**Product:** remote-controlled radiography and fluoroscopy table with variable height

**Who and why**
- General hospitals with one X-ray room for bones, chest and contrast studies. Staff stay behind the shield and drive every movement from there or from the table.

**Patient and movement**
- Patient up to 284 kg
- Tilt +90° (standing) to −25° (head down); level to standing within 25 s
- Tabletop down to 0.75 m for transfer, up to at least 0.85 m for work
- Images over 1.8 × 0.65 m without moving the patient on the top
- Focus-to-detector distance 1.2 to 1.8 m; oblique views to 35° either way; beam also usable on a wall stand beyond the table's end
- Remote compression of the abdomen: at least 130 N, never above 200 N
- A 135 kg person may sit on whatever projects at the front

**Room**
- Floor area 2.7 × 2.0 m, table level; ceiling 3.0 m
- Mass up to 1.5 t
- 400 V three-phase; drives up to 10 kW. Amplifiers and generator have their own cabinet.
- Wiped with disinfectant; no cables on the patient's side, no finger traps

**Must fit**
- Flat detector 500 × 490 × 45.5 mm, 14 kg, 430 mm square field, four M5 on 440 × 430 mm
- X-ray tube 24 kg, collimator 11 kg
- Two high-voltage cables, 17 mm thick, plug rings 70 mm, bend radius at least 60 mm
- Accessories that clamp on 6 mm lips

**Standards**
- IEC 60601-1 and 60601-2-54; no single fault may drop patient or tube

**Business**
- 150 a year
- Mechanics and drives up to €48,000 each; tooling up to €90,000 in all
- We fabricate, machine, paint and assemble. Suppliers cast, forge, extrude, mould, print, laminate and make circuit boards.

## Design

**What the upright table does to the loads**

The patient weighs 2.79 kN. I estimate 13.7 kN on the lift in all, about 3.5 kN of it the tube and its support. Level, these are ordinary weights. Upright, travel along the table becomes a hoist and the tube's support a cantilever. Those cases, and head down with the tube at the head end, size the machine.

**Tube above, tilt axis near the feet**

A tube under the table cannot stand 1.8 m from the detector, since the top lies below 1 m. A ceiling-hung tube would have to follow 115° of tilt under a 3 m ceiling. So the tube rides on a column that travels along the tilting beam, behind the patient.

A tilt axis at mid-length would need 1220 mm under it for the foot end. With the top 190 mm above the axis, boarding at 750 mm would take 660 mm of lift. I put the axis 510 mm towards the feet, at 790 mm. The foot end then clears the floor by 80 mm upright, and 300 mm of lift is enough. Full tilt is allowed only near the top of the lift. The base stands under the beam, inside the floor area.

**Two jacks that push and pull**

Upright, the load falls about 0.44 m outside the nearer jack. One central jack would leave 13.7 × 0.70 = 9.6 kNm to the guides. Two jacks 514 mm apart take it as a couple: 13.7 × 0.95 / 0.514 = 25 kN down on one, 12 kN up on the other. Each is rated at 28 kN and has a 2 kW servo, 10:1 gearing and a 40 × 10 ball screw, which gives 50 mm/s. Shoulders and locknuts hold the screws both ways, and safety nuts sit under the ball nuts. Four size 45 roller guides steady the carriage.

**Beam and tilt gear**

The beam is a 180 × 180 × 16 S355 hollow section. With the top forward, the patient hangs 0.99 m before its centre, 1.4 kNm at each end. Over 1.45 m the closed box twists 0.02°. An open channel of that plate is about a hundred times softer and would drop the table's front edge at the head end by about 50 mm.

The tilt load is an estimated 10.8 kNm at worst. A 1.5 kW servo through 540:1 and a 20-to-146 tooth pair gives 13 kNm at 4.5°/s. The sector is module 6, 60 mm wide, in 42CrMo4 with hardened teeth. Its four 20 mm dowels carry 13 / (2 × 0.722) = 9 kN each from the torque, and the tooth force adds up to 8 kN: about 60 MPa at most. The 70 mm shaft turns in NJ 1012 and NJ 1010 roller bearings.

**Column and tube head**

- Travel: two size 35 rails, a rack and 1 kW at 60:1 give 5.5 kN against about 3.5 kN upright. A second pinion drives a centrifugal catch.
- Angulation: the column straddles its carriage on two self-aligning bearings, 65 mm above the detector's surface, so an oblique ray wanders little. The drive gives 4.5 kNm against an estimated 2.9. A 20 mm pin in a slot ends the swing.
- Focus distance: a Tr 24 × 5 screw gives 1.8 kN against about 1.3. A safety nut follows the bronze nut.
- Head turn: a worm drive gives 50 Nm, and the hollow shaft runs in two 6820 bearings. The shaft's 88 mm bore passes a 70 mm plug ring beside a 17 mm cable.

**Detector and tabletop**

Hung from the beam alone, the 500 N detector would put 500 × 0.55 = 275 Nm of roll on one 20 mm wide rail. A second rail therefore runs on a 90 × 50 × 8 carrier between the end arms, which sags 0.8 mm under 445 N. A 25 × 25 ball screw gives 1 kN and 250 mm/s.

Carbon fibre skins would pass more radiation, but the price aim decides for phenolic laminate on foam between extruded aluminium rails. Two 16 × 4 screws shift the top 300 mm, 1 kN rated.

**Compressor and front bar**

The compressor's arm unfolds from the column. Its fold gives 150 Nm and its swing 40 Nm; the stroke gives 200 N, and a load cell is to end it at 150 N. Cone and link are printed PA12, with no metal in the field.

A 135 kg person on the middle of the front bar makes 0.66 kN × 1.085 m = 718 Nm. Under the keys only 24 × 25 mm of depth and thickness is free: 299 MPa. S355 would leave a margin of 1.2, so this bridge is 450 HB wear steel. The 50 × 3 tubes see about 100 MPa at the ends of its tongues.

**Making 150 a year**

Castings and injection moulds for some twenty large covers would use up the tooling money. Frames are laser-cut plate and stock sections, welded, then milled on the guide seats. Large covers are vacuum-formed ABS, which needs draft and even 3 mm walls; flatter ones are bent sheet. This also holds the mass down. Gears are hobbed, shafts turned, small grips printed. The elbows on the front bar are rotationally moulded. Drives, guides, screws, bearings, tube, collimator and detector are bought.

**Cables behind the machine**

Seven servo sockets, two 24-pin inlets and two high-voltage sockets sit on the base's rear panel. Cables climb a steel loop, hang in a 1.7 m bight to the beam and follow the column in an energy chain of 100 mm radius. The detector has a small chain of its own.

**Assembly and service**

The base is anchored first, then jacks, lift carriage, beam, column carriage, column and head. The right end arm, detector, rail carrier and left arm follow, then tabletop, front bar and the last covers. The loop's lid comes off, so cables are laid in with their plugs on. Each half of the beam's cover lifts off when the column is at the other end, once its end cap is off and the rubber lip is peeled back. Pinions are shrunk on hot; replacing one is workshop work.

**Check against the brief**

- Patient 284 kg: drives suffice; to be tested. The top sags an estimated 14 mm. The grid's handle and the lid's sunk screws lie flush with the detector's lid, 18 mm under the side rails, which leaves 4 mm; a handle and screw heads 3 mm proud would leave 1 mm.
- Tilt: range met, +90/−25°; upright in 90 / 4.5 = 20 s from the top of the lift. With the column at the head end and the head raised, the ceiling's limit holds the tilt until both have moved: in 4.5 s the column runs 150 × 4.5 = 675 mm towards the feet and the head comes down 35 × 4.5 = 158 mm, which keeps the head below 790 + √(992² + 1897²) = 2931 mm at any tilt. That makes 24.5 s, as long as the control runs both at once, but half a second is too little for the ramps. So the 25 s aren't shown for this case: the tilt has to start while column and head still run, and from a low table the lift's 300 / 50 = 6 s must overlap too. That sequence has to be worked out.
- Height: met, 682 to 982 mm.
- Image length: met, 1620 + 430 = 2050 mm. Image width: met, 650 mm. The field covers 300 + 430 = 730 mm, and the aluminium side rails, which reach in under the top, leave 2 × 325 = 650 mm clear. Rails that reached in 35 mm further a side would leave only 580 mm. Doing without that costs about a fifth of their stiffness: the sag is some 11 / 0.8 = 14 mm instead of 11.
- Focus distance: met, 1155 to 1805 mm. Oblique: met with the table level and the column near its middle, ±40°; upright, the floor limits the swing towards the feet unless the column stands high. Wall stand: met only in part. The head turns ±180°, but with the table level a horizontal beam comes no lower than 2480 − 435 − 300 = 1745 mm, or about 1490 mm with the column leaned out, too high for many chests; those are taken at the upright table. With the table 20° feet down and the stand beyond the feet, the column leans 60° and the beam drops another 1090 × (cos 40° − cos 60°) = 290 mm, plus 125 mm as the carriage sinks, to about 1075 mm; the control needs that position, its clearances worked out.
- Compression: at least 130 N, met, as the stroke gives 200 N; the stop at 150 N is right only upright so far, and the 200 N limit is missed. The wrist slips at 45 / 0.255 = 176 N on the cone's middle, but at about 225 N if only its near edge bears. A limiter weak enough for that edge would let go below 130 N on the far one. Instead the load cell, which reads the same wherever the cone bears, needs a second channel that stops the stroke by itself below 200 N. A fixed trip won't do: the cell also carries the compressor, some 12 kg, so the same push on the patient reads about 120 N less with the table level than upright. How both channels allow for tilt and angulation has to be worked out; the upper limit is then to be tested.
- Front load: bar and bridge hold by the sums above; the brackets at the bar's ends and the detector's front, which also projects, are to be tested. The top's front edge, which projects furthest when forward, has to be worked out with all 135 kg on one side rail, for strength and for sag over the detector.
- Floor: met with the column upright, 2440 × about 1870 mm with the top forward, measured over the cables that hang behind. A column angled outward at the end of its travel leans out beyond the area. The control limits the angle there, except towards the wall stand; towards the head that leaves the full 35° only up to about 0.3 m from the table's middle at 1.2 m focus distance, and at 1.8 m only in the middle itself, where the head already reaches 1740 × sin 35° + 355 = 1353 mm out. Elsewhere the 35° towards the head stays open: the buyer has to say whether the head may leave the area there.
- Ceiling: met level with the beam down, 2848 mm, and otherwise by a limit in the control. Without it the raised head would reach 3082 mm when turned. In mid-tilt, lowering the head is not enough: with the column at the head end, the column's own top would reach 790 + √(1510² + 1740²) = 3094 mm at 41°. Every axis has an absolute encoder, so the control works out the highest point of head and column, and holds any movement that would take it above 2950 mm until the head is lowered or the column has run towards the feet.
- Mass: budget 1300 kg, though the pieces add up nearer 1410; under 1.5 t, to be weighed.
- Power: met, 9 kW.
- Detector, tube, high-voltage cables, 6 mm lips: met; but the tightest high-voltage bends, in the base, are drawn right at 60 mm, and nothing keeps a hand-laid cable from bending tighter. They need a former or more room.
- Cleaning, cables, finger traps: no cable hangs in front and covers are smooth; the moving gaps, and the ABS against the disinfectants, are to be tested.
- Standards and single faults: missed so far for jacks, gear trains and the focus screw; the rest is to be tested. Lift, tilt, travel, angulation and detector have two brakes each. The detector needs the second because a ball screw of 25 mm lead doesn't hold itself: if a single brake failed, 500 N would run down the upright table. Neither jack can hold the table alone, and tilt and angulation each rely on one gear train. Their gearboxes are ordered proof against 5 times their rated torque, but screws, nuts, teeth and shafts have to be worked out one by one. All must reach the safety factor that IEC 60601-1 asks where nothing else catches the load, or be given a catch. So must the focus screw, its pin and its gearbox, which alone carry the tube over a level table.
- Cost: not costed; the €48,000 and the €90,000 for tooling need quotes before release. Formed covers, cut plate and the laminate top serve it; the laminate's absorption has yet to be measured against the limit in IEC 60601-2-54.

The model below has neither the load cell's second channel nor a catch for jacks, gear trains and the focus screw. I hold back its release until these, the tilt's sequence, the column's position for the wall stand and the other open points above are settled.

design.py (build123d, millimetres) builds the pieces and their assembly, and ends with product, the parts list, where each made piece names the folder of its shop programs. Its other words: bodies: what moves as one, the first standing still; joins: how the copies of a body hold; joints: a tree, each at 0 in the pose drawn; stops: copies that meet at the end of a range; couples: gears, screws, belts and cables; springs: their two ends; cables: drawn only; order: each copy with the way it comes from, and how far; show: about six seconds of the product at work; stands: false if it is held, hung or bolted down; mounted: what a wall, door or bench holds; bends: pressed aside as the other moves; carries: the load of its use; yearly: how many are made in a year; spec: the ratings, loads, sizes and flows of such a product; drives: what moves each axis; tools: tool points with their payload. Part 1 of 7:

FILE: design.py
"""Remote-controlled radiography and fluoroscopy table, +90/-25 degrees, with variable height.

x runs along the table to the foot end, y to the rear. Frame plates and covers are laid out from the machine's datum (the floor under the
tabletop's middle); gears, shafts, bought units and repeated pieces from their own. A pair such as FRONT_CHEEK_Y = (365, 390) is a span: from, to.
"""
import functools
import math
from typing import NamedTuple

from build123d import *


X, Y, Z = Vector(1, 0, 0), Vector(0, 1, 0), Vector(0, 0, 1)
SIDES = (1, -1)                                             # foot end, head end
WALL, SHEET, PAST = 3, 2, 16                                # formed and printed walls; sheet covers; a formed shell's trimming margin
BACKLASH = 0.04                                             # modules
DOWEL_FIT = 0.02                                            # dowel holes are P7
LEAD_IN = 0.8                                               # at the mouth of a bearing's or a shaft's seat
EDGE_BREAK = 0.3                                            # on the cut edges of sheet that a hand meets
DRAFT, DEEP_DRAFT = 3, 1.5                                  # on formed shells

LIFT, TILT, TRAVEL, ANGULATION, FOCUS, TUBE_TURN = (-300, 0), (-25, 90), 845, 40, (-435, 215), 180
DETECTOR_TRAVEL, SHIFT, STROKE, FOLD, SWING = 810, (-300, 0), (-380, 0), (-38.5, 0), (0, 128.5)
PIVOT_X, PIVOT_Z = 510, 790                                 # tilt axis
COLUMN_PIVOT_Z, TUBE_Z, RAY_Y = 955, 2480, -150             # angulation axis; tube axis; central ray

# Base
FLOOR_T, BASE_X, BASE_Y, BASE_Z = 20, (-510, 470), (0, 842), 470
HOOD_SEAM_Y, HOOD_SIDE_X, SHOULDER_R, SKIRT_Z = 311, 472, 400, 3
FRONT_WALL_Y, REAR_WALL_Y, SIDE_WALL_X = (277, 297), (807, 827), (452, 468)
GUSSET_T, GUSSET_XS, WALL_RAIL_XS = 12, (35, 135, 235), (-15, 85, 185)
SLOT_Y, SLOT_Z = (574, 713), (32, 402)                      # the bow runs in this slot
SIDE_CAP, BUFFER_AT = (91, 236), (548, 135)
LOOP_Y, LOOP_DEPTH = (900, 1000), 54
LOOP_CREST, LOOP_FALL = (250, 596), 240                     # behind the wedge the loop turns down, and the cables hang from it
LOOP_PATH = [(330, 20), (815, 20, 135), (372, LOOP_CREST[1], 110), (*LOOP_CREST, 110)]
LOOP_MOUTH, LOOP_CLAMP, LOOP_TONGUE = 90, 112, 135          # from the crest
JACKS = [(354, 470), (-160, 470)]                           # two lift screws, in line under the load's centre, take the table's moment between them; upright, the left one pulls
LIFT_SCREW_TOP, STOP_WASHER, SCREW_COVER_D, SCREW_COVER_EAR = 518, (72, 6), 88, 51

# Lift carriage
FRONT_CHEEK_Y, REAR_CHEEK_Y, WEDGE_X, WEDGE_FOOT_Z, WEDGE_SLOPE = (365, 390), (712, 737), (-288, 420), 326, 25
FRONT_BOSS_R, REAR_BOSS_R, NECK_R, CROSS_T = 70, 60, (25, 45), 20
NUT_PLATE_Z, DRIVE_PLATE_Y = (452, 477), (560, 580)
LIFT_RAIL_X = 280
WELL_GAP, WELL_Z, WEDGE_BACK_X, WEDGE_BACK_Y = 3.5, (165, BASE_Z), 399, 755  # the wedge sinks in a smooth-walled well, too close for a finger
LEDGE_X, LEDGE_Z, DECK_STRIP_X = (-60, 230), (466, 476), (-89, 259)  # the guides' bay in the well's front
TILT_MODULE, TILT_TEETH, TILT_PINION_TEETH, TILT_PINION_AT = 6, 146, 20, 222  # teeth and shaft should break only at over 5 times the rated load; still to be worked out
SECTOR_Y, BOW_Y, BOW_R = (644, 704), (585, 640), (400, 451)
NIP_GUARD_Y, NIP_GUARD_R, NIP_GUARD_ANGLES = (644, 712), (452.5, 466.5), (-99, -160)

# Beam and end arms
BEAM_X, BEAM_Y, BEAM_Z, BEAM_WALL = 1082, (599, 779), (855, 1035), 16
SEAT, PLATE_SEAT, TUBE_SEAT = 1, 2, 3                       # milled for the guides after welding: off thick plate; off light weldments; off hollow sections, for their bow
WEB_X, ARM_X, FIN_X, CAP_X = (1102, 1127), 1210, 1198, 1204
COLUMN_RAIL_Z, DETECTOR_RAIL_Z = 965, 895
TILT_LUG_YS, SECTOR_LUG_Y, LUG_T = (611, 742), (619, 644), 25  # a tilt lug under each of the beam's side walls
LUG_REACH, TILT_SHAFT_D, TILT_SHAFT_END_Y = 160, 70, 760
COVER_TOP_Z, COVER_SLOT_Y, SLOT_LIP = 1102, (758, 806), (36, 3)
COVER_PATH = [(550, 1005), (550, 1058, 12), (680, COVER_TOP_Z, 200)]
RACK_MODULE, TRAVEL_TEETH, RACK_Y, RACK_H = 3, 20, (730, 755), 30
CHAIN_Y, CHAIN_END_X, CHAIN_NOSE_X = 1056, 160, 725          # the column's energy chain, behind the loop: its lane, both its ends, its bend
TROUGH_X, TROUGH_T, TROUGH_BRACKET_XS = (15, 1020), 3, (CHAIN_END_X, 680, 860)
TRAY_X, TRAY_Y, SMALL_CHAIN_Y = (-980, 940), (405, 640), 535  # the detector's chain lies on its side before the beam
ARM_FRONT_Y, ARM_TOP_Z, FLANGE_T = -365, 907, 15
ARM_OUTLINE = [(-420, 806, 10), (430, 806, 183), (650, 951, 247), (838, 951, 22), (838, 1056, 22), (650, 1056, 253), (385, 917, 147), (-420, 915, 10)]
FIN_OUTLINE = [(-330, 860, 10), (-270, 806, 100), (-200, 757, 200), (150, 757, 16), (185, 860, 10)]
BAR_Y, BAR_Z, BAR_D, BAR_END_X = -558, 788, 50, 1075        # front bar
BAR_X, BAR_WALL = (225, BAR_END_X + 10), 3
DETECTOR_SCREW = (-140, 803)
CARRIER_Y, CARRIER_Z = (-80, 10), (757, 807)                # under the detector's front rail, behind the screw: a stock section, set forward to clear the base head down
CARRIER_WALL, CARRIER_BOLTS, CARRIER_GAP = 8, 50, 4         # the detector's housing passes over it too close for a finger
SHIFT_BLOCK_X, SHIFT_BLOCK_YS, SHIFT_SCREW = 1180, (-320, -43), (1176, 864)
MOTOR_LUG_Y, SHIFT_SCREW_END_Y, SHIFT_BRACKET_Y = (-10, 0), 375, (342, 357)  # the shift screws end free, and follow the sag of the tabletop without bearing it
GRIP_X, KEYPAD, KEYPAD_SLOPE = 320, (0, -560, 776), 22

# Tabletop and detector
TOP_X, TOP_Y, WINDOW_Y, PANEL_Y, PANEL_Z, SKIN_T = 1220, 395, 330, 345, (954, 979), 2
PANEL_X, LEDGE_Y, BELLY_X = TOP_X - WALL, 325, 1130          # the side rails reach in under the panel, and down between the cross members
END_CAP_PLAY = 0.3                                          # all round, in the side rails' grooves
CROSS_Z, CROSS_Y = (937, 947), 375
HOUSING_X, HOUSING_Y, HOUSING_TOP_Z = 289, (-405, 277), 919  # its top stays clear of the tabletop as that sags under the patient
DETECTOR_PLATE_Z, DETECTOR_ARM_Z, UPRIGHT_Y = (835, 845), (875, 895), (559, 574)
STOP_BUTTON = (265, -427, 820)

# Column carriage and column
CARRIAGE_X, FRONT_PLATE_Y, REAR_PLATE_Y, TIE_X, TIE_Z = 236, (527, 547), (831, 851), (75, 215), (1114, 1129)
FOOT_X, FOOT_PROFILE = 255, [(505, 315), (700, 365), (882, 300)]  # y, and radius about the angulation axis
TRAVEL_PINION_X, ANGLE_MODULE, ANGLE_TEETH, PINION_TEETH, ANGLE_SECTOR_Y = -122, 5, 76, 18, (855, 910)  # teeth and shaft should break only at over 5 times the upright column's load; still to be worked out
FRONT_LEG_Y, REAR_LEG_Y, MAST_FOOT_Z = (482, 502), (918, 938), (1328, 1348)
REAR_PLATE_X, ANGLE_GUARD_Y, ANGLE_GUARD_R = 230, (912, 914), 174
ANGLE_STOP_R, OVERRUN, CARRIAGE_PORT = 140, 1.5, (190, 1150)  # a hardened pin in an arc slot ends the angulation this many degrees past its range
MAST_X, MAST_Y, MAST_TOP_Z, MAST_WALL = 90, (592, 712), 2520, 10
LOWER_SHELF_Z, DRIVE_SHELF_Z, SHELF_BACK_Y = (1428, 1440), (2305, 2317), 818
FOCUS_RAIL_X, FOCUS_SCREW, STROKE_SCREW = 66, (45, 765), (-55, 765)
SHELL_X, COLUMN_TOP_Z, HUMP_X, HUMP_Y, HUMP_Z = (112, 160), 2530, 110, (823, 1061), (1272, 2027)

# Tube arm and head
ARM_PLATE_Y, RIB_X, FRONT_BEARING_Y, REAR_BEARING_Y = (537, 557), (94, 104), (316, 341), (405, 430)
THROAT_X, THROAT_Y, THROAT_TOP_Z = (95, 128), (312, 558), 2595
THROAT_PATH = [(387, 2298, 60), (486, 2022, 220)]
FOCUS_LUG_Z, TUBE_MODULE, TUBE_TEETH, TUBE_GEAR_Y = (2020, 2035), 2, 86, (378, 398)
HEAD_X, HEAD_Y, HEAD_Z, HEAD_RIM_Z, HEAD_R = 358, (-333, 308), (2335, 2630), (2392, 2574), (158, 62)
CRADLE_X, CRADLE_BACK_Y, TUBE_PLATE_Z = 130, (291, 306), (2378, 2390)
LIGHT_H, LIGHT_FROM_X, LIGHT_TO_Y = 14, 140, -120

# Compressor
SHOULDER, WRIST, CONE_Z = (640, 1890), (433, 1292), 1547
SPINE_X, STROKE_PLATE_X, STROKE_LUG_Z = (-185, -175), (-140, -120), (1880, 1892)
LIMITER_D, LIMITER_Z, WRIST_PIN_Z = 76, (12, 40), 53        # the wrist's torque limiter, from the swing drive's flange
LOAD_CELL, LOAD_CELL_BOLTS, ANCHOR_T = (66, 15), 40, 10


# Drawing aids: some give spans, points and outlines, others add one feature to the part that is being built

def wide(span):
    return abs(span[1] - span[0])


def middle(span):
    return (span[0] + span[1]) / 2


def both(half):
    return (-half, half)


def handed(span, side):
    return tuple(sorted(side * v for v in span))


def polar(centre, radius, angle):
    return (centre[0] + radius * math.cos(math.radians(angle)), centre[1] + radius * math.sin(math.radians(angle)))


def square(centre, across, along=None):
    return [(centre[0] + i * across / 2, centre[1] + j * (along or across) / 2) for i in SIDES for j in SIDES]


def circle(centre, diameter, count, start=0):
    return [polar(centre, diameter / 2, start + 360 * k / count) for k in range(count)]


def oblong(us, vs, radius=0):
    return [(us[0], vs[0], radius), (us[1], vs[0], radius), (us[1], vs[1], radius), (us[0], vs[1], radius)]


def symmetric(half):
    """An outline from its +u half."""
    return [*half, *[(-c[0], *c[1:]) for c in reversed(half) if c[0]]]


def point(axis, level, uv):
    """A point on the plane across an axis; u, v are y, z across x; x, z across y; x, y across z."""
    return Vector({"x": (level, uv[0], uv[1]), "y": (uv[0], level, uv[1]), "z": (uv[0], uv[1], level)}[axis])


def across(axis, level):
    return Plane(point(axis, level, (0, 0)), **{"x": dict(x_dir=Y, z_dir=X), "y": dict(x_dir=X, z_dir=-Y), "z": dict(x_dir=X, z_dir=Z)}[axis])


def frame(at, z, x=None):
    return Plane(Vector(at), x_dir=x or (Y if abs(Vector(z).X) > 0.9 else X - Vector(z) * X.dot(Vector(z))), z_dir=z).location


HANDS = [lambda x, y, z, side=side: Pos(side * x, y, z) * Rot(0, 0, 90 - 90 * side) for side in SIDES]  # the head end's copy is turned round


def facing(way, level, places):
    """Seats on the plane at a level, each with its z along way."""
    axis = "xyz"[[abs(v) for v in way].index(1)]
    return [frame(point(axis, level, uv), way) for uv in places]


def turns(corners, closed):
    """For each corner (u, v, radius): its point, the ways in and out, and its radius."""
    points = [Vector(c[0], c[1]) for c in corners]
    for k, p in enumerate(points):
        before, after = (p - points[k - 1]).normalized(), (points[(k + 1) % len(points)] - p).normalized()
        if not closed:
            before, after = (after, after) if k == 0 else (before, before) if k == len(points) - 1 else (before, after)
        yield p, before, after, corners[k][2] if len(corners[k]) > 2 else 0


def inset(corners, by, closed=True):
    """The same outline, moved inward; an open path moves to its left."""
    if closed and sum(a[0] * b[1] - a[1] * b[0] for a, b in zip(corners, corners[1:] + corners[:1])) < 0:
        by = -by
    moved = []
    for p, before, after, radius in turns(corners, closed):
        q = p + (Z.cross(before) + Z.cross(after)) * (by / (1 + before.dot(after)))
        moved.append((q.X, q.Y, max(radius - by * math.copysign(1, before.cross(after).Z), 0) if radius else 0))
    return moved


def outline(corners):
    """A face from corners (u, v) or (u, v, radius)."""
    bends = []
    for p, before, after, radius in turns(corners, True):
        half = math.acos(max(min(before.dot(after), 1), -1)) / 2
        reach = radius * math.tan(half)
        bends.append((p - before * reach, p + (after - before).normalized() * radius * (1 / math.cos(half) - 1), p + after * reach) if reach > 1e-6 else (p,))
    edges = []
    for bend, following in zip(bends, bends[1:] + bends[:1]):
        if len(bend) == 3:
            edges.append(Edge.make_three_point_arc(*bend))
        if (following[0] - bend[-1]).length > 1e-5:
            edges.append(Edge.make_line(bend[-1], following[0]))
    return Face(Wire(edges))


def pad(axis, span, shape, mode=Mode.ADD):
    """Extrudes an outline along an axis, over a span."""
    face = across(axis, span[0]) * (outline(shape) if isinstance(shape, list) else shape)
    extrude(face, wide(span), dir=point(axis, math.copysign(1, span[1] - span[0]), (0, 0)), mode=mode)


def pocket(axis, span, shape):
    pad(axis, span, shape, Mode.SUBTRACT)


def block(xs, ys, zs, mode=Mode.ADD):
    with Locations((middle(xs), middle(ys), middle(zs))):
        Box(wide(xs), wide(ys), wide(zs), mode=mode)


def boss(axis, span, diameter, *places, mode=Mode.ADD):
    with Locations(*facing(point(axis, 1, (0, 0)), middle(span), places or [(0, 0)])):
        Cylinder(diameter / 2, wide(span), mode=mode)


def bore(axis, span, diameter, *places):
    boss(axis, span, diameter, *places, mode=Mode.SUBTRACT)


def fit_bore(axis, span, diameter, centre=(0, 0)):
    """A seat with a lead-in at its mouth, which is the span's start."""
    bore(axis, span, diameter, centre)
    with Locations(*facing(point(axis, math.copysign(1, span[0] - span[1]), (0, 0)), span[0], [centre])):
        Cone(diameter / 2, diameter / 2 + LEAD_IN, LEAD_IN, align=(Align.CENTER, Align.CENTER, Align.MAX), mode=Mode.SUBTRACT)


def crescent(centre, radii, angles):
    """The face between two arcs."""
    arcs = [Edge.make_three_point_arc(*[Vector(polar(centre, r, a)) for a in (angles[0], middle(angles), angles[1])]) for r in radii]
    return Face(Wire([*arcs, *[Edge.make_line(arcs[0] @ end, arcs[1] @ end) for end in (0, 1)]]))


def turned(profile, mode=Mode.ADD):
    """Revolves a profile of (radius, z) about z."""
    revolve(Plane.XZ * outline(profile), Axis.Z, mode=mode)


def stepped(steps, start=0, lead=1):
    """The outer profile of a shaft from (diameter, up to z), with a lead-in at both ends."""
    profile = [(steps[0][0] / 2 - lead, start), (steps[0][0] / 2, start + lead)]
    for (d, z), (next_d, _) in zip(steps, steps[1:]):
        profile += [(d / 2, z), (next_d / 2, z)]
    return profile + [(steps[-1][0] / 2, steps[-1][1] - lead), (steps[-1][0] / 2 - lead, steps[-1][1])]


def shaft(steps, start=0, hole=0, lead=1):
    turned([(hole / 2, start), *stepped(steps, start, lead), (hole / 2, steps[-1][1])])


def folded(axis, span, path, thickness=SHEET):
    """Bent sheet: one face follows the path, and the metal lies to its left."""
    pad(axis, span, [*path, *inset(path, thickness, False)[::-1]])


def dish(axis, rim, top, corners, draft, edge, wall=0):
    """The drafted body of a formed shell from its rim to its top, run on past the rim; with wall, the room inside."""
    way, slope = math.copysign(1, top - rim), math.tan(math.radians(draft))
    rings = [across(axis, rim + way * h) * outline(inset(corners, h * slope + wall * math.hypot(1, slope))).outer_wire() for h in (-PAST, abs(top - rim) - wall)]
    body = Solid.make_loft(rings, ruled=True)
    return body.fillet(edge - wall, body.faces().sort_by(Axis((0, 0, 0), point(axis, way, (0, 0))))[-1].edges())


def eased(body, radius, where, least=40):
    """The body with its sharp edges rounded, at the places that where() picks."""
    def sharp(edge):
        first, second = [f.normal_at(edge.position_at(0.5)) for f in body.faces() if any(edge.is_same(e) for e in f.edges())]
        return first.get_angle(second) > least

    return body.fillet(radius, [e for e in body.edges() if where(e.position_at(0.5)) and sharp(e)])


def break_edges(part):
    """Chamfers the cut edges along both faces of a sheet piece."""
    faces = {}
    for face in part.faces():
        for edge in face.edges():
            faces.setdefault(edge, []).append(face)

    def cut(edge, sides):
        screw_hole = edge.is_closed and edge.length < math.pi * CLEARANCE[12]
        return len(sides) == 2 and not screw_hole and not across_sheet(sides) and sides[0].normal_at(edge @ 0.5).get_angle(sides[1].normal_at(edge @ 0.5)) > 45

    def across_sheet(sides):
        return all(2 * face.area / sum(e.length for e in face.edges()) < WALL for face in sides)

    chamfer([edge for edge, sides in faces.items() if cut(edge, sides)], EDGE_BREAK)


def break_rim(part):
    """Chamfers a flat plate's outline on both faces."""
    chamfer([edge for face in part.faces().sort_by(SortBy.AREA)[-2:] for edge in face.outer_wire().edges()], EDGE_BREAK)


def formed(form):
    """A shell of even wall from a function that gives its body, or with a wall its inside."""
    add(form(0))
    add(form(WALL), mode=Mode.SUBTRACT)


def opposite(part):
    with BuildPart() as other:
        add(part.mirror(Plane.YZ))
    return other.part


def toothed(module, count, teeth=True):
    """An involute spur gear's face, with a tooth on +x; or its blank."""
    if not teeth:
        return Face(Wire.make_circle(module * (count + 2) / 2))
    pressure, pitch, corner = math.radians(20), module * count / 2, 0.2 * module  # corner: the hob's tip radius
    base, depth, thick = pitch * math.cos(pressure), 1.25 * module - corner, (math.pi / 2 - BACKLASH) * module
    land = (math.pi * module - thick) / 2 - depth * math.tan(pressure) - corner / math.cos(pressure)
    involute = lambda r: math.tan(math.acos(min(base / r, 1))) - math.acos(min(base / r, 1))
    flank = []                                              # (radius, angle from the tooth's middle): the root fillet, then the involute
    for slope in map(math.radians, (90, 58, 40, 28, 20)):
        reach = depth / math.sin(slope) + corner
        u, v = reach * math.cos(slope), pitch - reach * math.sin(slope)
        flank.append((math.hypot(u, v), math.pi / count - math.atan2(u, v) + (depth / math.tan(slope) - land) / pitch))
    flank += [(r, thick / (2 * pitch) + involute(pitch) - involute(r)) for f in (0.12, 0.3, 0.62, 1) for r in [flank[4][0] + (pitch + module - flank[4][0]) * f]]
    flank = flank if count < 50 else [flank[k] for k in (0, 2, 4, 7, 8)]
    edges = []
    for k in range(count):
        at = lambda n, side, k=k: Vector(polar((0, 0), flank[n][0], 360 * k / count + side * math.degrees(flank[n][1])))
        edges += [Edge.make_three_point_arc(*[at(n + i, side) for i in range(3)]) for n in range(0, len(flank) - 1, 2) for side in SIDES]
        edges += [Edge.make_three_point_arc(at(-1, -1), at(-1, 0), at(-1, 1)), Edge.make_three_point_arc(at(0, 1), at(0, 0, k + 0.5), at(0, -1, k + 1))]
    return Face(Wire(edges))


def meshed(direction, wheel_teeth, pinion_teeth):
    """How far a pinion is turned to mesh with an unturned wheel, from whose centre it lies in that direction."""
    return direction + 180 - (0.5 - direction * wheel_teeth / 360 % 1) * 360 / pinion_teeth


# Fasteners: a group of screws is named once; the pieces that it joins take their holes from it. Machine screws go in with medium threadlocker.

PITCH = {3: 0.5, 4: 0.7, 5: 0.8, 6: 1, 8: 1.25, 10: 1.5, 12: 1.75, 16: 2}
SWITCH_PITCH = 1                                            # proximity switches have the fine thread M8 x 1
CLEARANCE = {2.9: 3.4, 3: 3.4, 4: 4.5, 4.2: 4.5, 5: 5.5, 6: 6.6, 8: 9, 10: 11, 12: 13.5}
CAP, BUTTON, SUNK, TAPPING, SET = "Cap screw", "Button screw", "Countersunk screw", "Tapping screw", "Set screw"
SPACER, BUFFER, SWITCH, RIVET_NUT, DOWEL = "Spacer", "Buffer", "Limit switch", "Rivet nut", "Dowel pin"


class Screws:
    """Like fasteners at their seats (z points out of the work). Spacers, buffers and switches stand `high` above the seat; a switch senses with its top."""
    groups = []

    def __init__(self, body, kind, d, length, seats, high=0):
        self.body, self.kind, self.d, self.length, self.seats, self.high = body, kind, d, length, list(seats), high
        self.name = f"{kind} {'' if kind in (TAPPING, DOWEL) else 'M'}{d}x{high or length}"
        first = sum(len(g.seats) for g in Screws.groups if g.name == self.name)
        self.copies = [f"{self.name}-{first + k + 1}" for k in range(len(self.seats))]
        Screws.groups.append(self)

    def above(self, height):
        return [seat * Pos(0, 0, height) for seat in self.seats]

    def reamer(self):
        return round(self.d - DOWEL_FIT, 2)


def in_sheet(screws, cover):
    """Rivet nuts for screws that hold a cover of that thickness to sheet."""
    return Screws(screws.body, RIVET_NUT, screws.d, {3: 9, 4: 10, 5: 12}[screws.d], screws.above(-cover))


def holes(seats, diameter, depth, at=Location(), over=3):
    with Locations(*[at.inverse() * seat * Pos(0, 0, (over - depth) / 2) for seat in seats]):
        Cylinder(diameter / 2, depth + over, mode=Mode.SUBTRACT)


def clearance(*groups, at=Location()):
    for g in groups:
        holes(g.seats, CLEARANCE[g.d], g.length, at)
        if g.kind == SUNK:
            with Locations(*[at.inverse() * seat for seat in g.seats]):
                Cone(g.d / 2, 1.12 * g.d, 0.62 * g.d, align=(Align.CENTER, Align.CENTER, Align.MAX), mode=Mode.SUBTRACT)


def tapped(*groups, at=Location(), through=False):
    """Threads at their major diameter, past the tip; under a blind thread the drill runs on. Tapping screws get their pilot hole."""
    for g in groups:
        if g.kind == TAPPING:
            holes(g.seats, round(0.78 * g.d, 1), g.length + 2, at)
        elif g.kind == RIVET_NUT:
            holes(g.seats, g.d + 2, g.length, at)
        elif through:
            holes(g.seats, g.d, g.length + 3 * g.d, at)
        else:
            holes(g.seats, g.d, g.length + math.ceil(2 * PITCH[g.d]), at)
            holes(g.seats, g.d - PITCH[g.d], g.length + math.ceil(4.5 * PITCH[g.d]), at)


def dowelled(*groups, at=Location()):
    """Reamed through both pieces once they are lined up."""
    for g in groups:
        holes(g.seats, g.reamer(), g.length + 2, at)


def female(d, starts, way, depth):
    """Tapped holes of a bought part."""
    return [{"male": False, "d": d, "pitch": PITCH.get(d, 1.5), "from": list(Vector(s)), "to": list(Vector(s) + way * depth)} for s in starts]


@functools.cache
def make_fastener(kind, d, length, high):
    head = {3: 5.5, 4: 7, 5: 8.5, 6: 10, 8: 13, 10: 16, 12: 18}.get(d, 1.9 * d)
    with BuildPart() as part:
        tip, lead = (0.1 * d, 0.8 * d) if kind == TAPPING else (0.4 * d, 0.1 * d)
        if kind == RIVET_NUT:
            shaft([(d + 2.15, 0)], -length, d, 0.3)          # over its knurl, before it is upset behind the wall
        else:
            turned([(0, -length), (tip, -length), (d / 2, lead - length), (d / 2, 0), (0, 0)])
        if kind == CAP:
            turned([(0, 0), (head / 2, 0), (head / 2, 0.9 * d), (0.45 * head, d), (0, d)])
        elif kind == TAPPING:
            turned([(0, 0), (head / 2, 0), (head / 2, 0.48 * d), (0.62 * d, 0.83 * d), (0, 0.83 * d)])
        elif kind == BUTTON:
            turned([(0, 0), (0.9 * d, 0), (0.9 * d, 0.1 * d), (0.62 * d, 0.55 * d, 0.6 * d), (0, 0.55 * d)])
        elif kind == SUNK:
            turned([(0, -0.62 * d), (d / 2, -0.62 * d), (1.12 * d, 0), (0, 0)])
        elif kind == SPACER:
            pad("z", (0, high), circle((0, 0), head * 1.12, 6))
            bore("z", (high - min(2.5 * d, high - 1), high), d)
        elif kind == BUFFER:
            turned([(0, 0), (10, 0), (10, high, 2), (0, high)])
        elif kind == SWITCH:
            pad("z", (0, 3), circle((0, 0), 15, 6))
            boss("z", (0, high), d)
        if kind in (CAP, BUTTON, SUNK, SET, TAPPING):
            top = {CAP: d, SUNK: 0, SET: 0, TAPPING: 0.83 * d}.get(kind, 0.55 * d)
            pocket("z", (top - 0.45 * d, top), circle((0, 0), (0.9 if kind == CAP else 0.6) * d, 6))
    return part.part


def fitted(name):
    return [seat * (Pos(0, 0, -g.length) * make_pin(g.d, g.length) if g.kind == DOWEL else make_fastener(g.kind, g.d, g.length, g.high)) for g in Screws.groups if g.name == name for seat in g.seats]


# Bought units, to catalogue sizes

class Guide(NamedTuple):
    """A profile rail guide to ISO 12090."""
    rail_w: float
    rail_h: float
    high: float
    block_w: float
    block_l: float
    holes: tuple
    thread: int
    rail_screw: tuple
    sunk: float
    pitch: float

    def rail_screws(self, body, seats, length):
        count = int((length - 30) // self.pitch) + 1
        return Screws(body, CAP, *self.rail_screw, [s * Pos((k - (count - 1) / 2) * self.pitch, 0, self.rail_h - self.sunk) for s in seats for k in range(count)])

    def block_screws(self, body, blocks, plate, length, kind=CAP):
        return Screws(body, kind, self.thread, length, [b * Pos(*uv, self.high + plate) for b in blocks for uv in square((0, 0), *self.holes)])

    def buffers(self, body, seats, length):
        return Screws(body, BUFFER, 6, 7, [s * Pos(end * (length / 2 + 10), 0, 0) for s in seats for end in SIDES], high=round(self.rail_h + 3))

    def threads(self):
        return female(self.thread, [(*uv, self.high) for uv in square((0, 0), *self.holes)], -Z, 1.6 * self.thread)


GUIDE_20 = Guide(20, 17.5, 30, 44, 78, (36, 32), 5, (5, 16), 8.5, 60)
GUIDE_25 = Guide(23, 22, 40, 48, 84, (35, 35), 6, (6, 20), 9, 60)
GUIDE_35 = Guide(34, 29, 55, 70, 112, (50, 50), 8, (8, 30), 12, 80)
GUIDE_45 = Guide(45, 38, 70, 86, 139, (60, 60), 10, (12, 35), 17, 105)
RAIL_STRIP = (24, 0.3)                                      # covers the screws of a size 35 rail


def rail_seat(at, width):
    """A milled seat for a rail or block, which lies against its lower shoulder."""
    return (at - width / 2, at + width / 2 + 2)


def rail_slot(at, width):
    """A seat with a shoulder on both sides, for a rail that is pushed both ways."""
    return (at - width / 2, at + width / 2 + 0.06)


def waisted(g, play=0):
    w, h = g.rail_w / 2 + play, g.rail_h
    return symmetric([(w, 0), (w, 0.35 * h), (0.8 * w, 0.47 * h + play), (0.8 * w, 0.63 * h - play), (w, 0.75 * h - play), (w, h + play)])


@functools.cache
def make_rail(g, length):
    with BuildPart() as part:
        pad("x", both(length / 2), waisted(g))
        count = int((length - 30) // g.pitch) + 1
        with GridLocations(g.pitch, 0, count, 1), Locations((0, 0, g.rail_h)):
            CounterBoreHole(CLEARANCE[g.rail_screw[0]] / 2, 0.75 * g.rail_screw[0] + 1, g.sunk)
        if g is GUIDE_35:
            block(both(length), both(RAIL_STRIP[0] / 2 + 0.1), (g.rail_h - RAIL_STRIP[1], g.rail_h), Mode.SUBTRACT)
    return part.part


def make_rail_strip(g, length):
    with BuildPart() as part:
        block(both(length / 2), both(RAIL_STRIP[0] / 2), (g.rail_h - RAIL_STRIP[1], g.rail_h))
    return part.part


@functools.cache
def make_block(g):
    with BuildPart() as part:
        pad("x", both(0.37 * g.block_l), oblong(both(g.block_w / 2), (0.14 * g.high, g.high), 1))
        pad("x", both(g.block_l / 2), oblong(both(g.block_w / 2 - 0.5), (0.14 * g.high, g.high - 1), 2))  # end caps with their wipers
        pocket("x", both(g.block_l), waisted(g, 0.04))
        bore("z", (g.high - 1.6 * g.thread, g.high), g.thread, *square((0, 0), *g.holes))
    return part.part


class Drive(NamedTuple):
    """A gearmotor: its flange on z = 0, its output along +z; an angled motor lies along +x."""
    box: float
    deep: float
    motor: float
    long: float
    angled: bool
    bolts: float
    thread: int
    output: tuple                                           # (diameter, up to z)
    key: tuple = ()                                         # width, from, to
    socket: float = 0                                       # the bore of a hollow output hub
    round_box: bool = False
    pin: tuple = ()                                         # the hub's spring pin: diameter, length, z
    pilot: float = 0                                        # the h7 spigot that centres the flange
    end_screw: int = 0                                      # the thread in the output's end
    draw: float = 0                                         # a hollow output: the z at which its M8 draw screw bears
    beside: float = 0                                       # a motor that lies folded back beside the box, this far along +x
    locknut: tuple = ()                                     # a keyed hollow output, through which a screw's shank is drawn tight: the nut's diameter and height

    def screws(self, body, kind, seats, plate, length):
        return Screws(body, kind, self.thread, length, [s * Pos(*uv, plate) for s in seats for uv in square((0, 0), self.bolts)])

    def threads(self):
        return female(self.thread, [(*uv, 0) for uv in square((0, 0), self.bolts)], -Z, 2.5 * self.thread)

    def heel(self):
        """The output's inner end."""
        return -0.68 * self.deep

    def pin_at(self, seat):
        return seat * frame((-self.pin[1] / 2, 0, self.pin[2]), X)

    def seat(self):
        """The diameter that carries the key."""
        return self.socket or next(d for d, z in self.output if z >= self.key[2])

    def tight(self):
        """The bore of what is shrunk on over the key, hot."""
        return self.seat() - max(self.seat() // 10 / 100, 0.02)

    def keyway(self):
        return self.seat() / 2 + {5: 2.3, 6: 2.8, 14: 3.8}.get(self.key[0], 3.3)  # DIN 6885

    def keyway_width(self):
        """In a hub that is shrunk on: it drops over the key without touching it."""
        return self.key[0] + {5: 0.07, 8: 0.09}.get(self.key[0], 0.11)  # D10, DIN 6885

    def plug(self):
        """Where the motor's cable ends."""
        if self.beside:
            return Vector(self.beside, 0, TRANSFER_CASE - self.deep + self.long + 8)
        return Vector(self.box / 2 + self.long + 8, 0, -self.deep / 2) if self.angled else Vector(0, 0, -self.deep - self.long - 8)


TRANSFER_CASE = 30
LIFT_DRIVE = Drive(100, 95, 92, 280, True, 0, 10, ((56, 1),), key=(8, -58, -4), socket=30, locknut=(45, 7))
TILT_DRIVE = Drive(170, 160, 100, 225, False, 130, 12, ((60, 82), (50, 160), (35, 176.5)), key=(14, 86, 150), pilot=90, end_screw=8, beside=190)
TRAVEL_DRIVE = Drive(90, 85, 76, 190, True, 66, 8, ((35, 62), (25, 92)), key=(8, 64, 90), pilot=60)
CATCH_BODY = (94, 80)                                       # the travel's fall arrester has the travel gearmotor's flange and output
ANGLE_DRIVE = Drive(140, 135, 106, 168, False, 84, 10, ((55, 24), (40, 79)), key=(12, 26, 77), round_box=True, pilot=80)
FOCUS_DRIVE = Drive(76, 55, 66, 95, False, 44, 6, ((32, 24),), socket=16, round_box=True, pin=(6, 30, 18))
SCREW_DRIVE = Drive(52, 45, 48, 85, False, 30, 4, ((22, 20),), socket=12, round_box=True, pin=(4, 20, 15))
DETECTOR_DRIVE = Drive(60, 58, 56, 185, True, 46, 5, ((32, 42),), socket=18, pin=(6, 30, 35))
TUBE_DRIVE = Drive(64, 60, 48, 110, True, 48, 5, ((20, 32), (14, 52)), key=(5, 34, 50), pilot=42)
FOLD_DRIVE = Drive(100, 48, 48, 130, True, 52, 6, ((28, 45), (25, 64.5)), key=(8, 45, 64.5), round_box=True, draw=-27)
SWING_DRIVE = Drive(66, 48, 40, 110, True, 36, 5, ((16, 36),), key=(5, 14, 34), round_box=True)
JACK_FOOT, JACK_BOLTS = (150, 14), 124


@functools.cache
def make_gearmotor(u):
    with BuildPart() as part:
        if u.round_box:
            shaft([(u.box, 0)], -u.deep, lead=2)
        else:
            pad("z", (-u.deep, 0), oblong(both(u.box / 2), both(u.box / 2), u.box / 9))
        axis, start, way, centre = ("x", u.box / 2, 1, (0, -u.deep / 2)) if u.angled else ("z", -u.deep, -1, (0, 0))
        if u.beside:
            start, way, centre = TRANSFER_CASE - u.deep, 1, (u.beside, 0)
            pad("z", (-u.deep, start), oblong((0, u.beside + u.motor / 2), both(38), 20))
        along = lambda a, b: (start + way * a * u.long, start + way * b * u.long)
        for a, b, size in ((-0.1, 0.08, 0.8), (0.08, 0.14, 1), (0.14, 0.62, 0.95), (0.62, 0.84, 1)):  # adapter, flange, stator, brake
            pad(axis, along(a, b), [(centre[0] + p, centre[1] + q, r) for p, q, r in oblong(both(size * u.motor / 2), both(size * u.motor / 2), u.motor / 4)])
        boss(axis, along(0.84, 1), 0.8 * u.motor, centre)  # encoder
        boss(axis, (start + way * u.long, start + way * (u.long + 8)), 0.35 * u.motor, centre)  # keyed plug
        if u.bolts:
            bore("z", (-2.5 * u.thread, 0), u.thread, *square((0, 0), u.bolts))
        else:
            pad("z", (-u.deep, JACK_FOOT[1] - u.deep), oblong(both(JACK_FOOT[0] / 2), both(JACK_FOOT[0] / 2), 10))
            bore("z", (-u.deep, JACK_FOOT[1] - u.deep), CLEARANCE[u.thread], *square((0, 0), JACK_BOLTS))
        if u.pilot:
            shaft([(u.pilot - 0.03, 5)], -2, lead=LEAD_IN)
        if u.draw or u.locknut:
            bore("z", (-u.deep, 0), u.output[0][0] + 0.06 if u.locknut else 16)
        bore("z", (-0.7 * u.deep, 5), u.output[0][0] + 0.06)
        bore("z", (-0.6 * u.deep - 0.03, -0.45 * u.deep + 0.03), u.output[0][0] + 6.06)
    return part.part


@functools.cache
def make_output(u):
    with BuildPart() as part:
        shaft(u.output, u.heel(), lead=0.5)
        boss("z", (-0.6 * u.deep, -0.45 * u.deep), u.output[0][0] + 6)
        if u.locknut:
            bore("z", both(u.deep), u.socket)
            block((0, u.keyway()), both(u.key[0] / 2), both(u.deep), Mode.SUBTRACT)
        elif u.key:
            block((0, u.keyway() - 0.3), both(u.key[0] / 2), u.key[1:])  # DIN 6885 key
        if u.pin:
            bore("z", (u.output[0][1] - 2 * u.socket, u.output[0][1]), u.socket)
            bore("x", both(u.box), u.pin[0], (0, u.pin[2]))
        if u.end_screw:
            bore("z", (u.output[-1][1] - 3 * u.end_screw, u.output[-1][1]), u.end_screw)
        if u.draw:
            bore("z", (u.draw, u.output[-1][1]), CLEARANCE[8])
            bore("z", (-u.deep, u.draw), 15)
    return part.part


def make_catch(u):
    """A centrifugal pawl locks its output at 1.5 times the travel's top speed, and a brake cone stops the column within 50 mm."""
    d, deep = CATCH_BODY
    with BuildPart() as part:
        pad("z", (-22, 0), oblong(both(u.box / 2), both(u.box / 2), u.box / 9))
        shaft([(d, -22)], -deep, lead=4)
        shaft([(u.pilot - 0.03, 5)], -2, lead=LEAD_IN)
        bore("z", (-2.5 * u.thread, 0), u.thread, *square((0, 0), u.bolts))
        bore("z", (-0.7 * u.deep, 5), u.output[0][0] + 0.06)
        bore("z", (-0.6 * u.deep - 0.03, -0.45 * u.deep + 0.03), u.output[0][0] + 6.06)
    return part.part


class Feed(NamedTuple):
    """A feed screw and its flanged nut, whose flange bears on z = 0 with the body along -z."""
    d: float
    lead: float
    nut_d: float
    nut_l: float
    flange: tuple
    bolts: float
    thread: int
    flats: float = 0
    dogs: tuple = ()                                        # where a safety nut's two pins enter the flange

    def places(self):
        return [polar((0, 0), self.bolts / 2, a) for a in (30, 150, 210, 330)]

    def screws(self, body, nuts, length):
        return Screws(body, CAP, self.thread, length, [n * Pos(*uv, self.flange[1]) for n in nuts for uv in self.places()])


LIFT_FEED, LIFT_SAFETY_NUT_H = Feed(40, 10, 63, 66, (93, 16), 78, 8), 18
FOCUS_FEED = Feed(24, 5, 34, 35, (58, 10), 46, 5, dogs=((0, -16), (0, 16)))
WEAR_GAP = 2.5                                              # under the focus nut, to the safety nut that follows it unloaded
SMALL_FEED = Feed(16, 4, 24, 25, (44, 8), 34, 4)
DETECTOR_FEED = Feed(25, 25, 40, 50, (62, 10), 51, 5, 48)


@functools.cache
def make_nut(f):
    with BuildPart() as part:
        shaft([(f.nut_d, 0), (f.flange[0], f.flange[1])], -f.nut_l, f.d + 0.06)
        bore("z", (0, f.flange[1]), CLEARANCE[f.thread], *f.places())
        if f.flats:
            block(both(f.flange[0]), both(f.flats / 2), both(2 * f.nut_l), Mode.INTERSECT)
        if f.dogs:
            bore("z", (1, f.flange[1]), 4.1, *f.dogs)
    return part.part


def make_safety_nut(f):
    """Takes the load when the nut's thread has worn through."""
    top = f.flange[1] + WEAR_GAP
    with BuildPart() as part:
        shaft([(37, top + 30)], top, f.d + 0.06, 0.3)
        boss("z", (top - 8, top), 4, *f.dogs)
    return part.part


def make_lift_safety_nut(f):
    """Bolted under the ball nut. Its thread runs clear in the screw's groove, and takes the load both ways if the balls are lost."""
    span = (f.flange[1], f.flange[1] + LIFT_SAFETY_NUT_H)
    with BuildPart() as part:
        shaft([(f.flange[0], span[1])], span[0], f.d + 0.06)
        with Locations(*[(*uv, span[1]) for uv in f.places()]):
            CounterBoreHole(CLEARANCE[f.thread] / 2, 7, 9)
    return part.part


def make_lift_screw(f, drive, length):
    """Its keyed shank runs through the jack's hollow output, between a shoulder and a locknut M30 x 1.5. Its maker machines the ends."""
    with BuildPart() as part:
        shaft([(drive.socket, drive.output[0][1]), (f.d, length)], drive.heel() - drive.locknut[1] - 3, lead=0.5)
        block((0, drive.keyway() - 0.3), both(drive.key[0] / 2), drive.key[1:])  # DIN 6885 key
        bore("z", (length - 25, length), 8)
    return part.part


def make_locknut(drive):
    """KM 6, DIN 981."""
    d, high = drive.locknut
    with BuildPart() as part:
        shaft([(d, drive.heel())], drive.heel() - high, drive.socket, 0.5)
        with PolarLocations(d / 2, 4):
            Box(4, 5, 2 * drive.deep, mode=Mode.SUBTRACT)
    return part.part


def make_screw_cover():
    high = LIFT_SCREW_TOP - NUT_PLATE_Z[1]
    with BuildPart() as part:
        shaft([(SCREW_COVER_D, high - 8), (SCREW_COVER_D - 6, high - 5), (SCREW_COVER_D - 12, high - 2), (STOP_WASHER[0], high)], 0, LIFT_FEED.nut_d + 3, 0.3)
        for side in SIDES:                                  # the ears of its centring flange
            pad("z", (0, WALL), oblong(both(8), handed((SCREW_COVER_D / 2 - 4, SCREW_COVER_EAR + 7), side), 3))
        clearance(SCREW_COVER_SCREWS, at=Pos(*JACKS[0], NUT_PLATE_Z[1]))
    return part.part


@functools.cache
def make_feed_screw(f, drive, length, journal=()):
    """From the drive's flange on z = 0 to length; journal: diameter and length at the far end. Its maker machines the ends."""
    hub = drive.output[0][1]
    with BuildPart() as part:
        shaft([(drive.socket, hub), (f.d, length - journal[1]), (journal[0], length)] if journal else [(drive.socket, hub), (f.d, length)], hub - 2 * drive.socket + 1, lead=0.5)
        bore("x", both(f.d), drive.pin[0], (0, drive.pin[2]))
    return part.part


SEAT_FIT, BUSH_FIT = 0.02, 0.04                             # housing seats are N7; sintered bushes are sold r7
NJ1012, NJ1010, B6820, B20206, NU207, B6901 = (60, 95, 18), (50, 80, 16), (100, 125, 13), (30, 62, 16), (35, 72, 17), (12, 24, 6)  # bore, outside, width


def housing(size):
    return size[1] - (SEAT_FIT if size[1] > 30 else SEAT_FIT / 2)


@functools.cache
def make_race(size, outer, floating=False):
    """A bearing's inner ring, or its outer ring with the balls or rollers."""
    d, outside, width = size
    split, play = d / 2 + 0.16 * (outside - d), 0.02 * outer
    track = [(split + play, 0), (split + play, 0.3 * width + play), (split - 1 + play, 0.4 * width + play), (split - 1 + play, 0.6 * width - play), (split + play, 0.7 * width - play), (split + play, width)]
    track = [track[0], track[-1]] if floating else track
    with BuildPart() as part:
        turned([(outside / 2 - 0.3, 0), *track, (outside / 2 - 0.3, width), (outside / 2, width - 0.3), (outside / 2, 0.3)] if outer else [(d / 2, 0), *track, (d / 2, width)])
    return part.part


SMALL_PORT, PORT, LARGE_PORT = 20, 40, 100                 # cable holes; the large one passes a high-voltage plug beside the other cable


@functools.cache
def make_cable_bush(hole):
    """Its flange lies on z = 0; the barbed ribs that hold its shank in the hole are left off"""
    with BuildPart() as part:
        shaft([(hole + 0.15, 0), (hole + 4, 2)], -5, hole - 5, 0.3)
    return part.part


@functools.cache
def make_ring(hole, outside, high):
    """A washer, bush, sleeve or collar."""
    with BuildPart() as part:
        shaft([(outside, high)], 0, hole, 0.3)
    return part.part


@functools.cache
def make_pin(d, length):
    with BuildPart() as part:
        shaft([(d, length)], lead=0.4)
    return part.part


def make_pinion(module, count, width, drive, hub=()):
    """A spur pinion, shrunk and keyed on its gearmotor's shaft. Heated to 200 C it slides up to the shoulder; it is never pressed, which would load the gearbox's bearings."""
    with BuildPart() as part:
        extrude(toothed(module, count), width, dir=Z)
        if hub:
            boss("z", (width, hub[1]), hub[0])
        bore("z", both(200), drive.tight())
        block((0, drive.keyway()), both(drive.keyway_width() / 2), both(200), Mode.SUBTRACT)
    return part.part


CLAMP_HOLES, CLAMP_FOOT = [(0, -39), (0, 39)], 4


def make_cable_clamp():
    """Its elastomer insert, which grips the cables, is left off"""
    with BuildPart() as part:
        pad("x", both(9), symmetric([(29, 0), (46, 0), (46, CLAMP_FOOT), (32, CLAMP_FOOT), (32, 37, 8)]))
        pocket("x", both(9), symmetric([(29, 0), (29, 34, 5)]))
        bore("z", (0, CLAMP_FOOT), 5.5, *CLAMP_HOLES)
    return part.part


CHAIN_W, CHAIN_H, CHAIN_R, CHAIN_END_L, CHAIN_END_T = 84, 54, 100, 60, 4  # the column's energy chain
SMALL_CHAIN, SMALL_CHAIN_R = 18, 55                         # the detector's


def make_chain_end():
    """The energy chain's last link; the comb that grips its cables is left off"""
    with BuildPart() as part:
        pad("y", both(CHAIN_W / 2), oblong(both(CHAIN_END_L / 2), (0, CHAIN_H), 8))
        block(both(CHAIN_END_L), both(CHAIN_W / 2 - 6), (CHAIN_END_T, CHAIN_H), Mode.SUBTRACT)
        bore("z", (0, CHAIN_END_T), CLEARANCE[4], (0, -20), (0, 20))
    return part.part


def make_small_chain_end():
    """It lies on its side and is screwed through an ear."""
    with BuildPart() as part:
        block(both(15), both(SMALL_CHAIN / 2 + 1), (0, SMALL_CHAIN))
        block(both(15), both(SMALL_CHAIN / 2 - 1), (3, SMALL_CHAIN - 3), Mode.SUBTRACT)
        block(both(15), (SMALL_CHAIN / 2, 22), (0, 3))
        bore("z", (0, 3), CLEARANCE[4], (-8, 16), (8, 16))
    return part.part


BOARD, BOARD_HOLES, BOARD_T, BOARD_LIFT = (130, 80), (120, 70), 1.6, 8
BUS_IN, BUS_OUT, KEYS_OUT, MOTORS = (-42, 34), (-18, 34), (40, -34), [(-40, -34), (-4, -34)]  # its terminals
INPUTS = [(6 + 14 * k, 34) for k in range(4)]


def make_node_board():
    """CAN node: two fused ports for 24 V servo motors and four sensor inputs"""
    with BuildPart() as part:
        pad("z", (0, BOARD_T), oblong(both(BOARD[0] / 2), both(BOARD[1] / 2), 2))
        bore("z", (0, BOARD_T), 3.2, *square((0, 0), *BOARD_HOLES))
    return part.part


def board_mount(body, seats):
    posts = Screws(body, SPACER, 3, 6, [s * Pos(*uv) for s in seats for uv in square((0, 0), *BOARD_HOLES)], high=BOARD_LIFT)
    return posts, Screws(body, CAP, 3, 6, posts.above(BOARD_LIFT + BOARD_T))


# Base and lift carriage

PIVOT = (PIVOT_X, PIVOT_Z)
JACKS_AT = [frame((*xy, FLOOR_T + LIFT_DRIVE.deep), Z, -Y) for xy in JACKS]
LIFT_SCREW_L = LIFT_SCREW_TOP - FLOOR_T - LIFT_DRIVE.deep

MOTOR_WAYS = [(x - 51, x + 51) for x, _ in JACKS]               # over the lift motors
LIFT_NUTS = [frame((*xy, NUT_PLATE_Z[0]), -Z, Y) for xy in JACKS]
LIFT_RAIL_L = GUIDE_45.block_l + wide(LIFT)
LIFT_RAIL = frame((LIFT_RAIL_X, FRONT_CHEEK_Y[0] + SEAT, WEDGE_FOOT_Z + LIFT_RAIL_L / 2), -Y, Z)  # all four guides lie between two faces, which are milled after welding
LIFT_BLOCK = LIFT_RAIL * Pos(LIFT[0] / 2, 0, 0)
WALL_RAILS = [frame((x, FRONT_WALL_Y[1] - SEAT, WEDGE_FOOT_Z + LIFT[0] + LIFT_RAIL_L / 2), Y, Z) for x in WALL_RAIL_XS]  # these stand still, and their blocks ride with the carriage
CHEEK_BLOCKS = [rail * Pos(-LIFT[0] / 2, 0, 0) for rail in WALL_RAILS]
WALL_SEATS = [*[rail_seat(x, GUIDE_45.rail_w) for x in WALL_RAIL_XS], rail_seat(LIFT_RAIL_X, GUIDE_45.block_w)]
CHEEK_SEATS, CHEEK_SEAT_L = [rail_seat(x, GUIDE_45.block_w) for x in WALL_RAIL_XS], 130
WALL_FIXTURE, CHEEK_FIXTURE = [(50, 60), (50, 420), (400, 300)], [(-250, 360), (-85, 400), (345, 450)]  # holes that hold them while the seats are milled
TILT_PINION = polar(PIVOT, TILT_MODULE * (TILT_TEETH + TILT_PINION_TEETH) / 2, TILT_PINION_AT)
TILT_PHASE = polar((0, 0), 1, meshed(TILT_PINION_AT, TILT_TEETH, TILT_PINION_TEETH))
TILT_DRIVE_AT = frame(point("y", DRIVE_PLATE_Y[0], TILT_PINION), Y, -X)
TILT_OUTPUT_AT = frame(point("y", DRIVE_PLATE_Y[0], TILT_PINION), Y, point("y", 0, TILT_PHASE))
TILT_BEARINGS = [frame(point("y", y, PIVOT), way) for y, way in ((FRONT_CHEEK_Y[0], Y), (REAR_CHEEK_Y[1], -Y))]
PINION_CAP_AT, PINION_CAP, PINION_WASHER = frame(point("y", REAR_CHEEK_Y[1], TILT_PINION), Y), (106, 12), (42, 6)
DRIVE_POSTS, POST_D, TILT_HUB = square((TILT_PINION[0], 465), 215, 140), 42, (62, 70)  # the posts are faced together after welding
TILT_SWITCH_AT = (415, -128)                                # radius and angle about the tilt axis
BASE_BOARD_AT = Pos(-330, 150, FLOOR_T)
INLETS = [frame((x, BASE_Y[1], 150), Y) for x in (-200, -20)]
MOTOR_SOCKET_ROW, MOTOR_SOCKET_PITCH = (-390, 230), 50      # one for each 400 V servo: right lift, left lift, tilt, detector, travel, angle, focus
MOTOR_SOCKETS = facing(Y, BASE_Y[1], [(MOTOR_SOCKET_ROW[0] + k * MOTOR_SOCKET_PITCH, MOTOR_SOCKET_ROW[1]) for k in range(7)])
MOTOR_SOCKET_L, SOCKET_SHANK, SOCKET_FLAT, SOCKET_PLAY = 20, (25, 12), 11.5, 0.2  # behind its collar; the M25 x 1.5 shank and its length; its flat, from the axis; a side, in the panel
SOCKET_HEX, SOCKET_HEX_H = circle((0, 0), 34.6, 6), 5       # collar and locknut, 30 across flats
HV_SOCKETS, HV_SOCKET_L = [frame((-440, BASE_Y[1], z), Y) for z in (100, 175)], 150  # beyond the wedge's end
CABLE_HOLE, CHEEK_PORT = (75, 75), (-235, 400)
EARTH_LUGS, LUG_FOOT = [Pos(-230, 760, FLOOR_T), frame((-330, BASE_Y[1] - SHEET, 150), -Y, -Z)], 1.5  # on spots that are masked from the paint

JACK_SCREWS = Screws("base", CAP, 10, 30, facing(Z, FLOOR_T + JACK_FOOT[1], [uv for xy in JACKS for uv in square(xy, JACK_BOLTS)]))
LIFT_BLOCK_SCREWS = GUIDE_45.block_screws("base", [LIFT_BLOCK], wide(FRONT_WALL_Y) - SEAT, 30)
HOOD_FRONT_SCREWS = Screws("base", BUTTON, 5, 12, facing(-Y, 0, [(x, 39) for x in (-425, -25, 375)]))
HOOD_SIDE_SCREWS = Screws("base", BUTTON, 5, 12, facing(X, HOOD_SIDE_X - 0.2, [(299, z) for z in (11, 67, 385)]))
SIDE_PANEL_SCREWS = Screws("base", CAP, 10, 16, facing(X, BASE_X[1], [(y, 38) for y in (389, 521, 556)]))
REAR_PANEL_SCREWS = Screws("base", BUTTON, 5, 12, facing(Y, BASE_Y[1], [(-440, 11), (-100, 11), (150, 11), (460, 150), (460, 370)]))
SHOULDER_FOOT_SCREWS = Screws("base", BUTTON, 5, 12, facing(-X, BASE_X[0], [(y, 11) for y in (360, 580, 800)]))
DECK_SCREWS = Screws("base", BUTTON, 5, 12, facing(Z, BASE_Z, [*[(x, middle(REAR_WALL_Y)) for x in (180, 430)], *[(x, middle(FRONT_WALL_Y)) for x in (-60, 235)]]))
LOOP_SCREWS = Screws("base", CAP, 6, 16, facing(Z, FLOOR_T + SHEET, [(LOOP_PATH[0][0] - 30, y) for y in (925, 975)]))
LOOP_POST_D, LOOP_WAY = 8, point("y", 0, polar((0, 0), 1, LOOP_FALL))
LOOP_POST_PATH = [Vector(c[:2]) for c in inset(LOOP_PATH, LOOP_DEPTH - SHEET - LOOP_POST_D / 2, False)]  # along the inner strip
LOOP_POSTS = facing(Y, LOOP_Y[1] - SHEET, [tuple(LOOP_POST_PATH[k] + (LOOP_POST_PATH[k + 1] - LOOP_POST_PATH[k]) * share) for k, share in ((0, 0.05), (0, 0.5), (1, 0.35), (1, 0.65), (1, 0.93))])
LOOP_LID_SCREWS = Screws("base", BUTTON, 4, 10, [at * Pos(0, 0, SHEET) for at in LOOP_POSTS])
LOOP_CLAMP_AT = frame(point("y", middle(LOOP_Y), LOOP_CREST) + LOOP_WAY * LOOP_CLAMP, LOOP_WAY.cross(Y), LOOP_WAY) * Pos(0, 0, SHEET)
LOOP_CLAMP_SCREWS = Screws("base", CAP, 5, 16, [LOOP_CLAMP_AT * Pos(*uv, CLAMP_FOOT) for uv in CLAMP_HOLES])
LOOP_NUTS = in_sheet(LOOP_CLAMP_SCREWS, CLAMP_FOOT)
SIDE_CAP_AT = frame(point("x", HOOD_SIDE_X - (HOOD_SEAM_Y - SIDE_CAP[0]) * math.tan(math.radians(DEEP_DRAFT)), SIDE_CAP), Vector(polar((0, 0), 1, -DEEP_DRAFT)), Z)
SIDE_CAP_SCREWS = Screws("base", BUTTON, 3, 10, [SIDE_CAP_AT * Pos(*uv, 3) for uv in square((0, 0), 54, 66)])
EARTH_SCREW = Screws("base", CAP, 6, 12, [EARTH_LUGS[0] * Pos(0, 0, LUG_FOOT)])
EARTH_STUD = Screws("base", CAP, 6, 10, [EARTH_LUGS[1] * Pos(0, 0, -SHEET) * Rot(180, 0, 0)])
INLET_SCREWS = Screws("base", CAP, 4, 12, [at * Pos(*uv, 5) for at in INLETS for uv in square((0, 0), 130, 35)])
SOCKET_SCREWS = Screws("base", CAP, 4, 12, [at * Pos(*uv, 5) for at in HV_SOCKETS for uv in square((0, 0), 52)])
SIDE_CAP_NUTS, INLET_NUTS, SOCKET_NUTS = in_sheet(SIDE_CAP_SCREWS, 3), in_sheet(INLET_SCREWS, 5), in_sheet(SOCKET_SCREWS, 5)
LIFT_SWITCH = Screws("base", SWITCH, 8, 22, facing(Y, FRONT_WALL_Y[1] - SEAT, [(LIFT_RAIL_X + 16, WEDGE_FOOT_Z - 14)]), high=30)  # it loses the lift rail 10 before the top
WALL_RAIL_SCREWS = GUIDE_45.rail_screws("base", WALL_RAILS, LIFT_RAIL_L)
CHEEK_BLOCK_SCREWS = GUIDE_45.block_screws("lift", CHEEK_BLOCKS, wide(FRONT_CHEEK_Y) - SEAT, 35, SUNK)
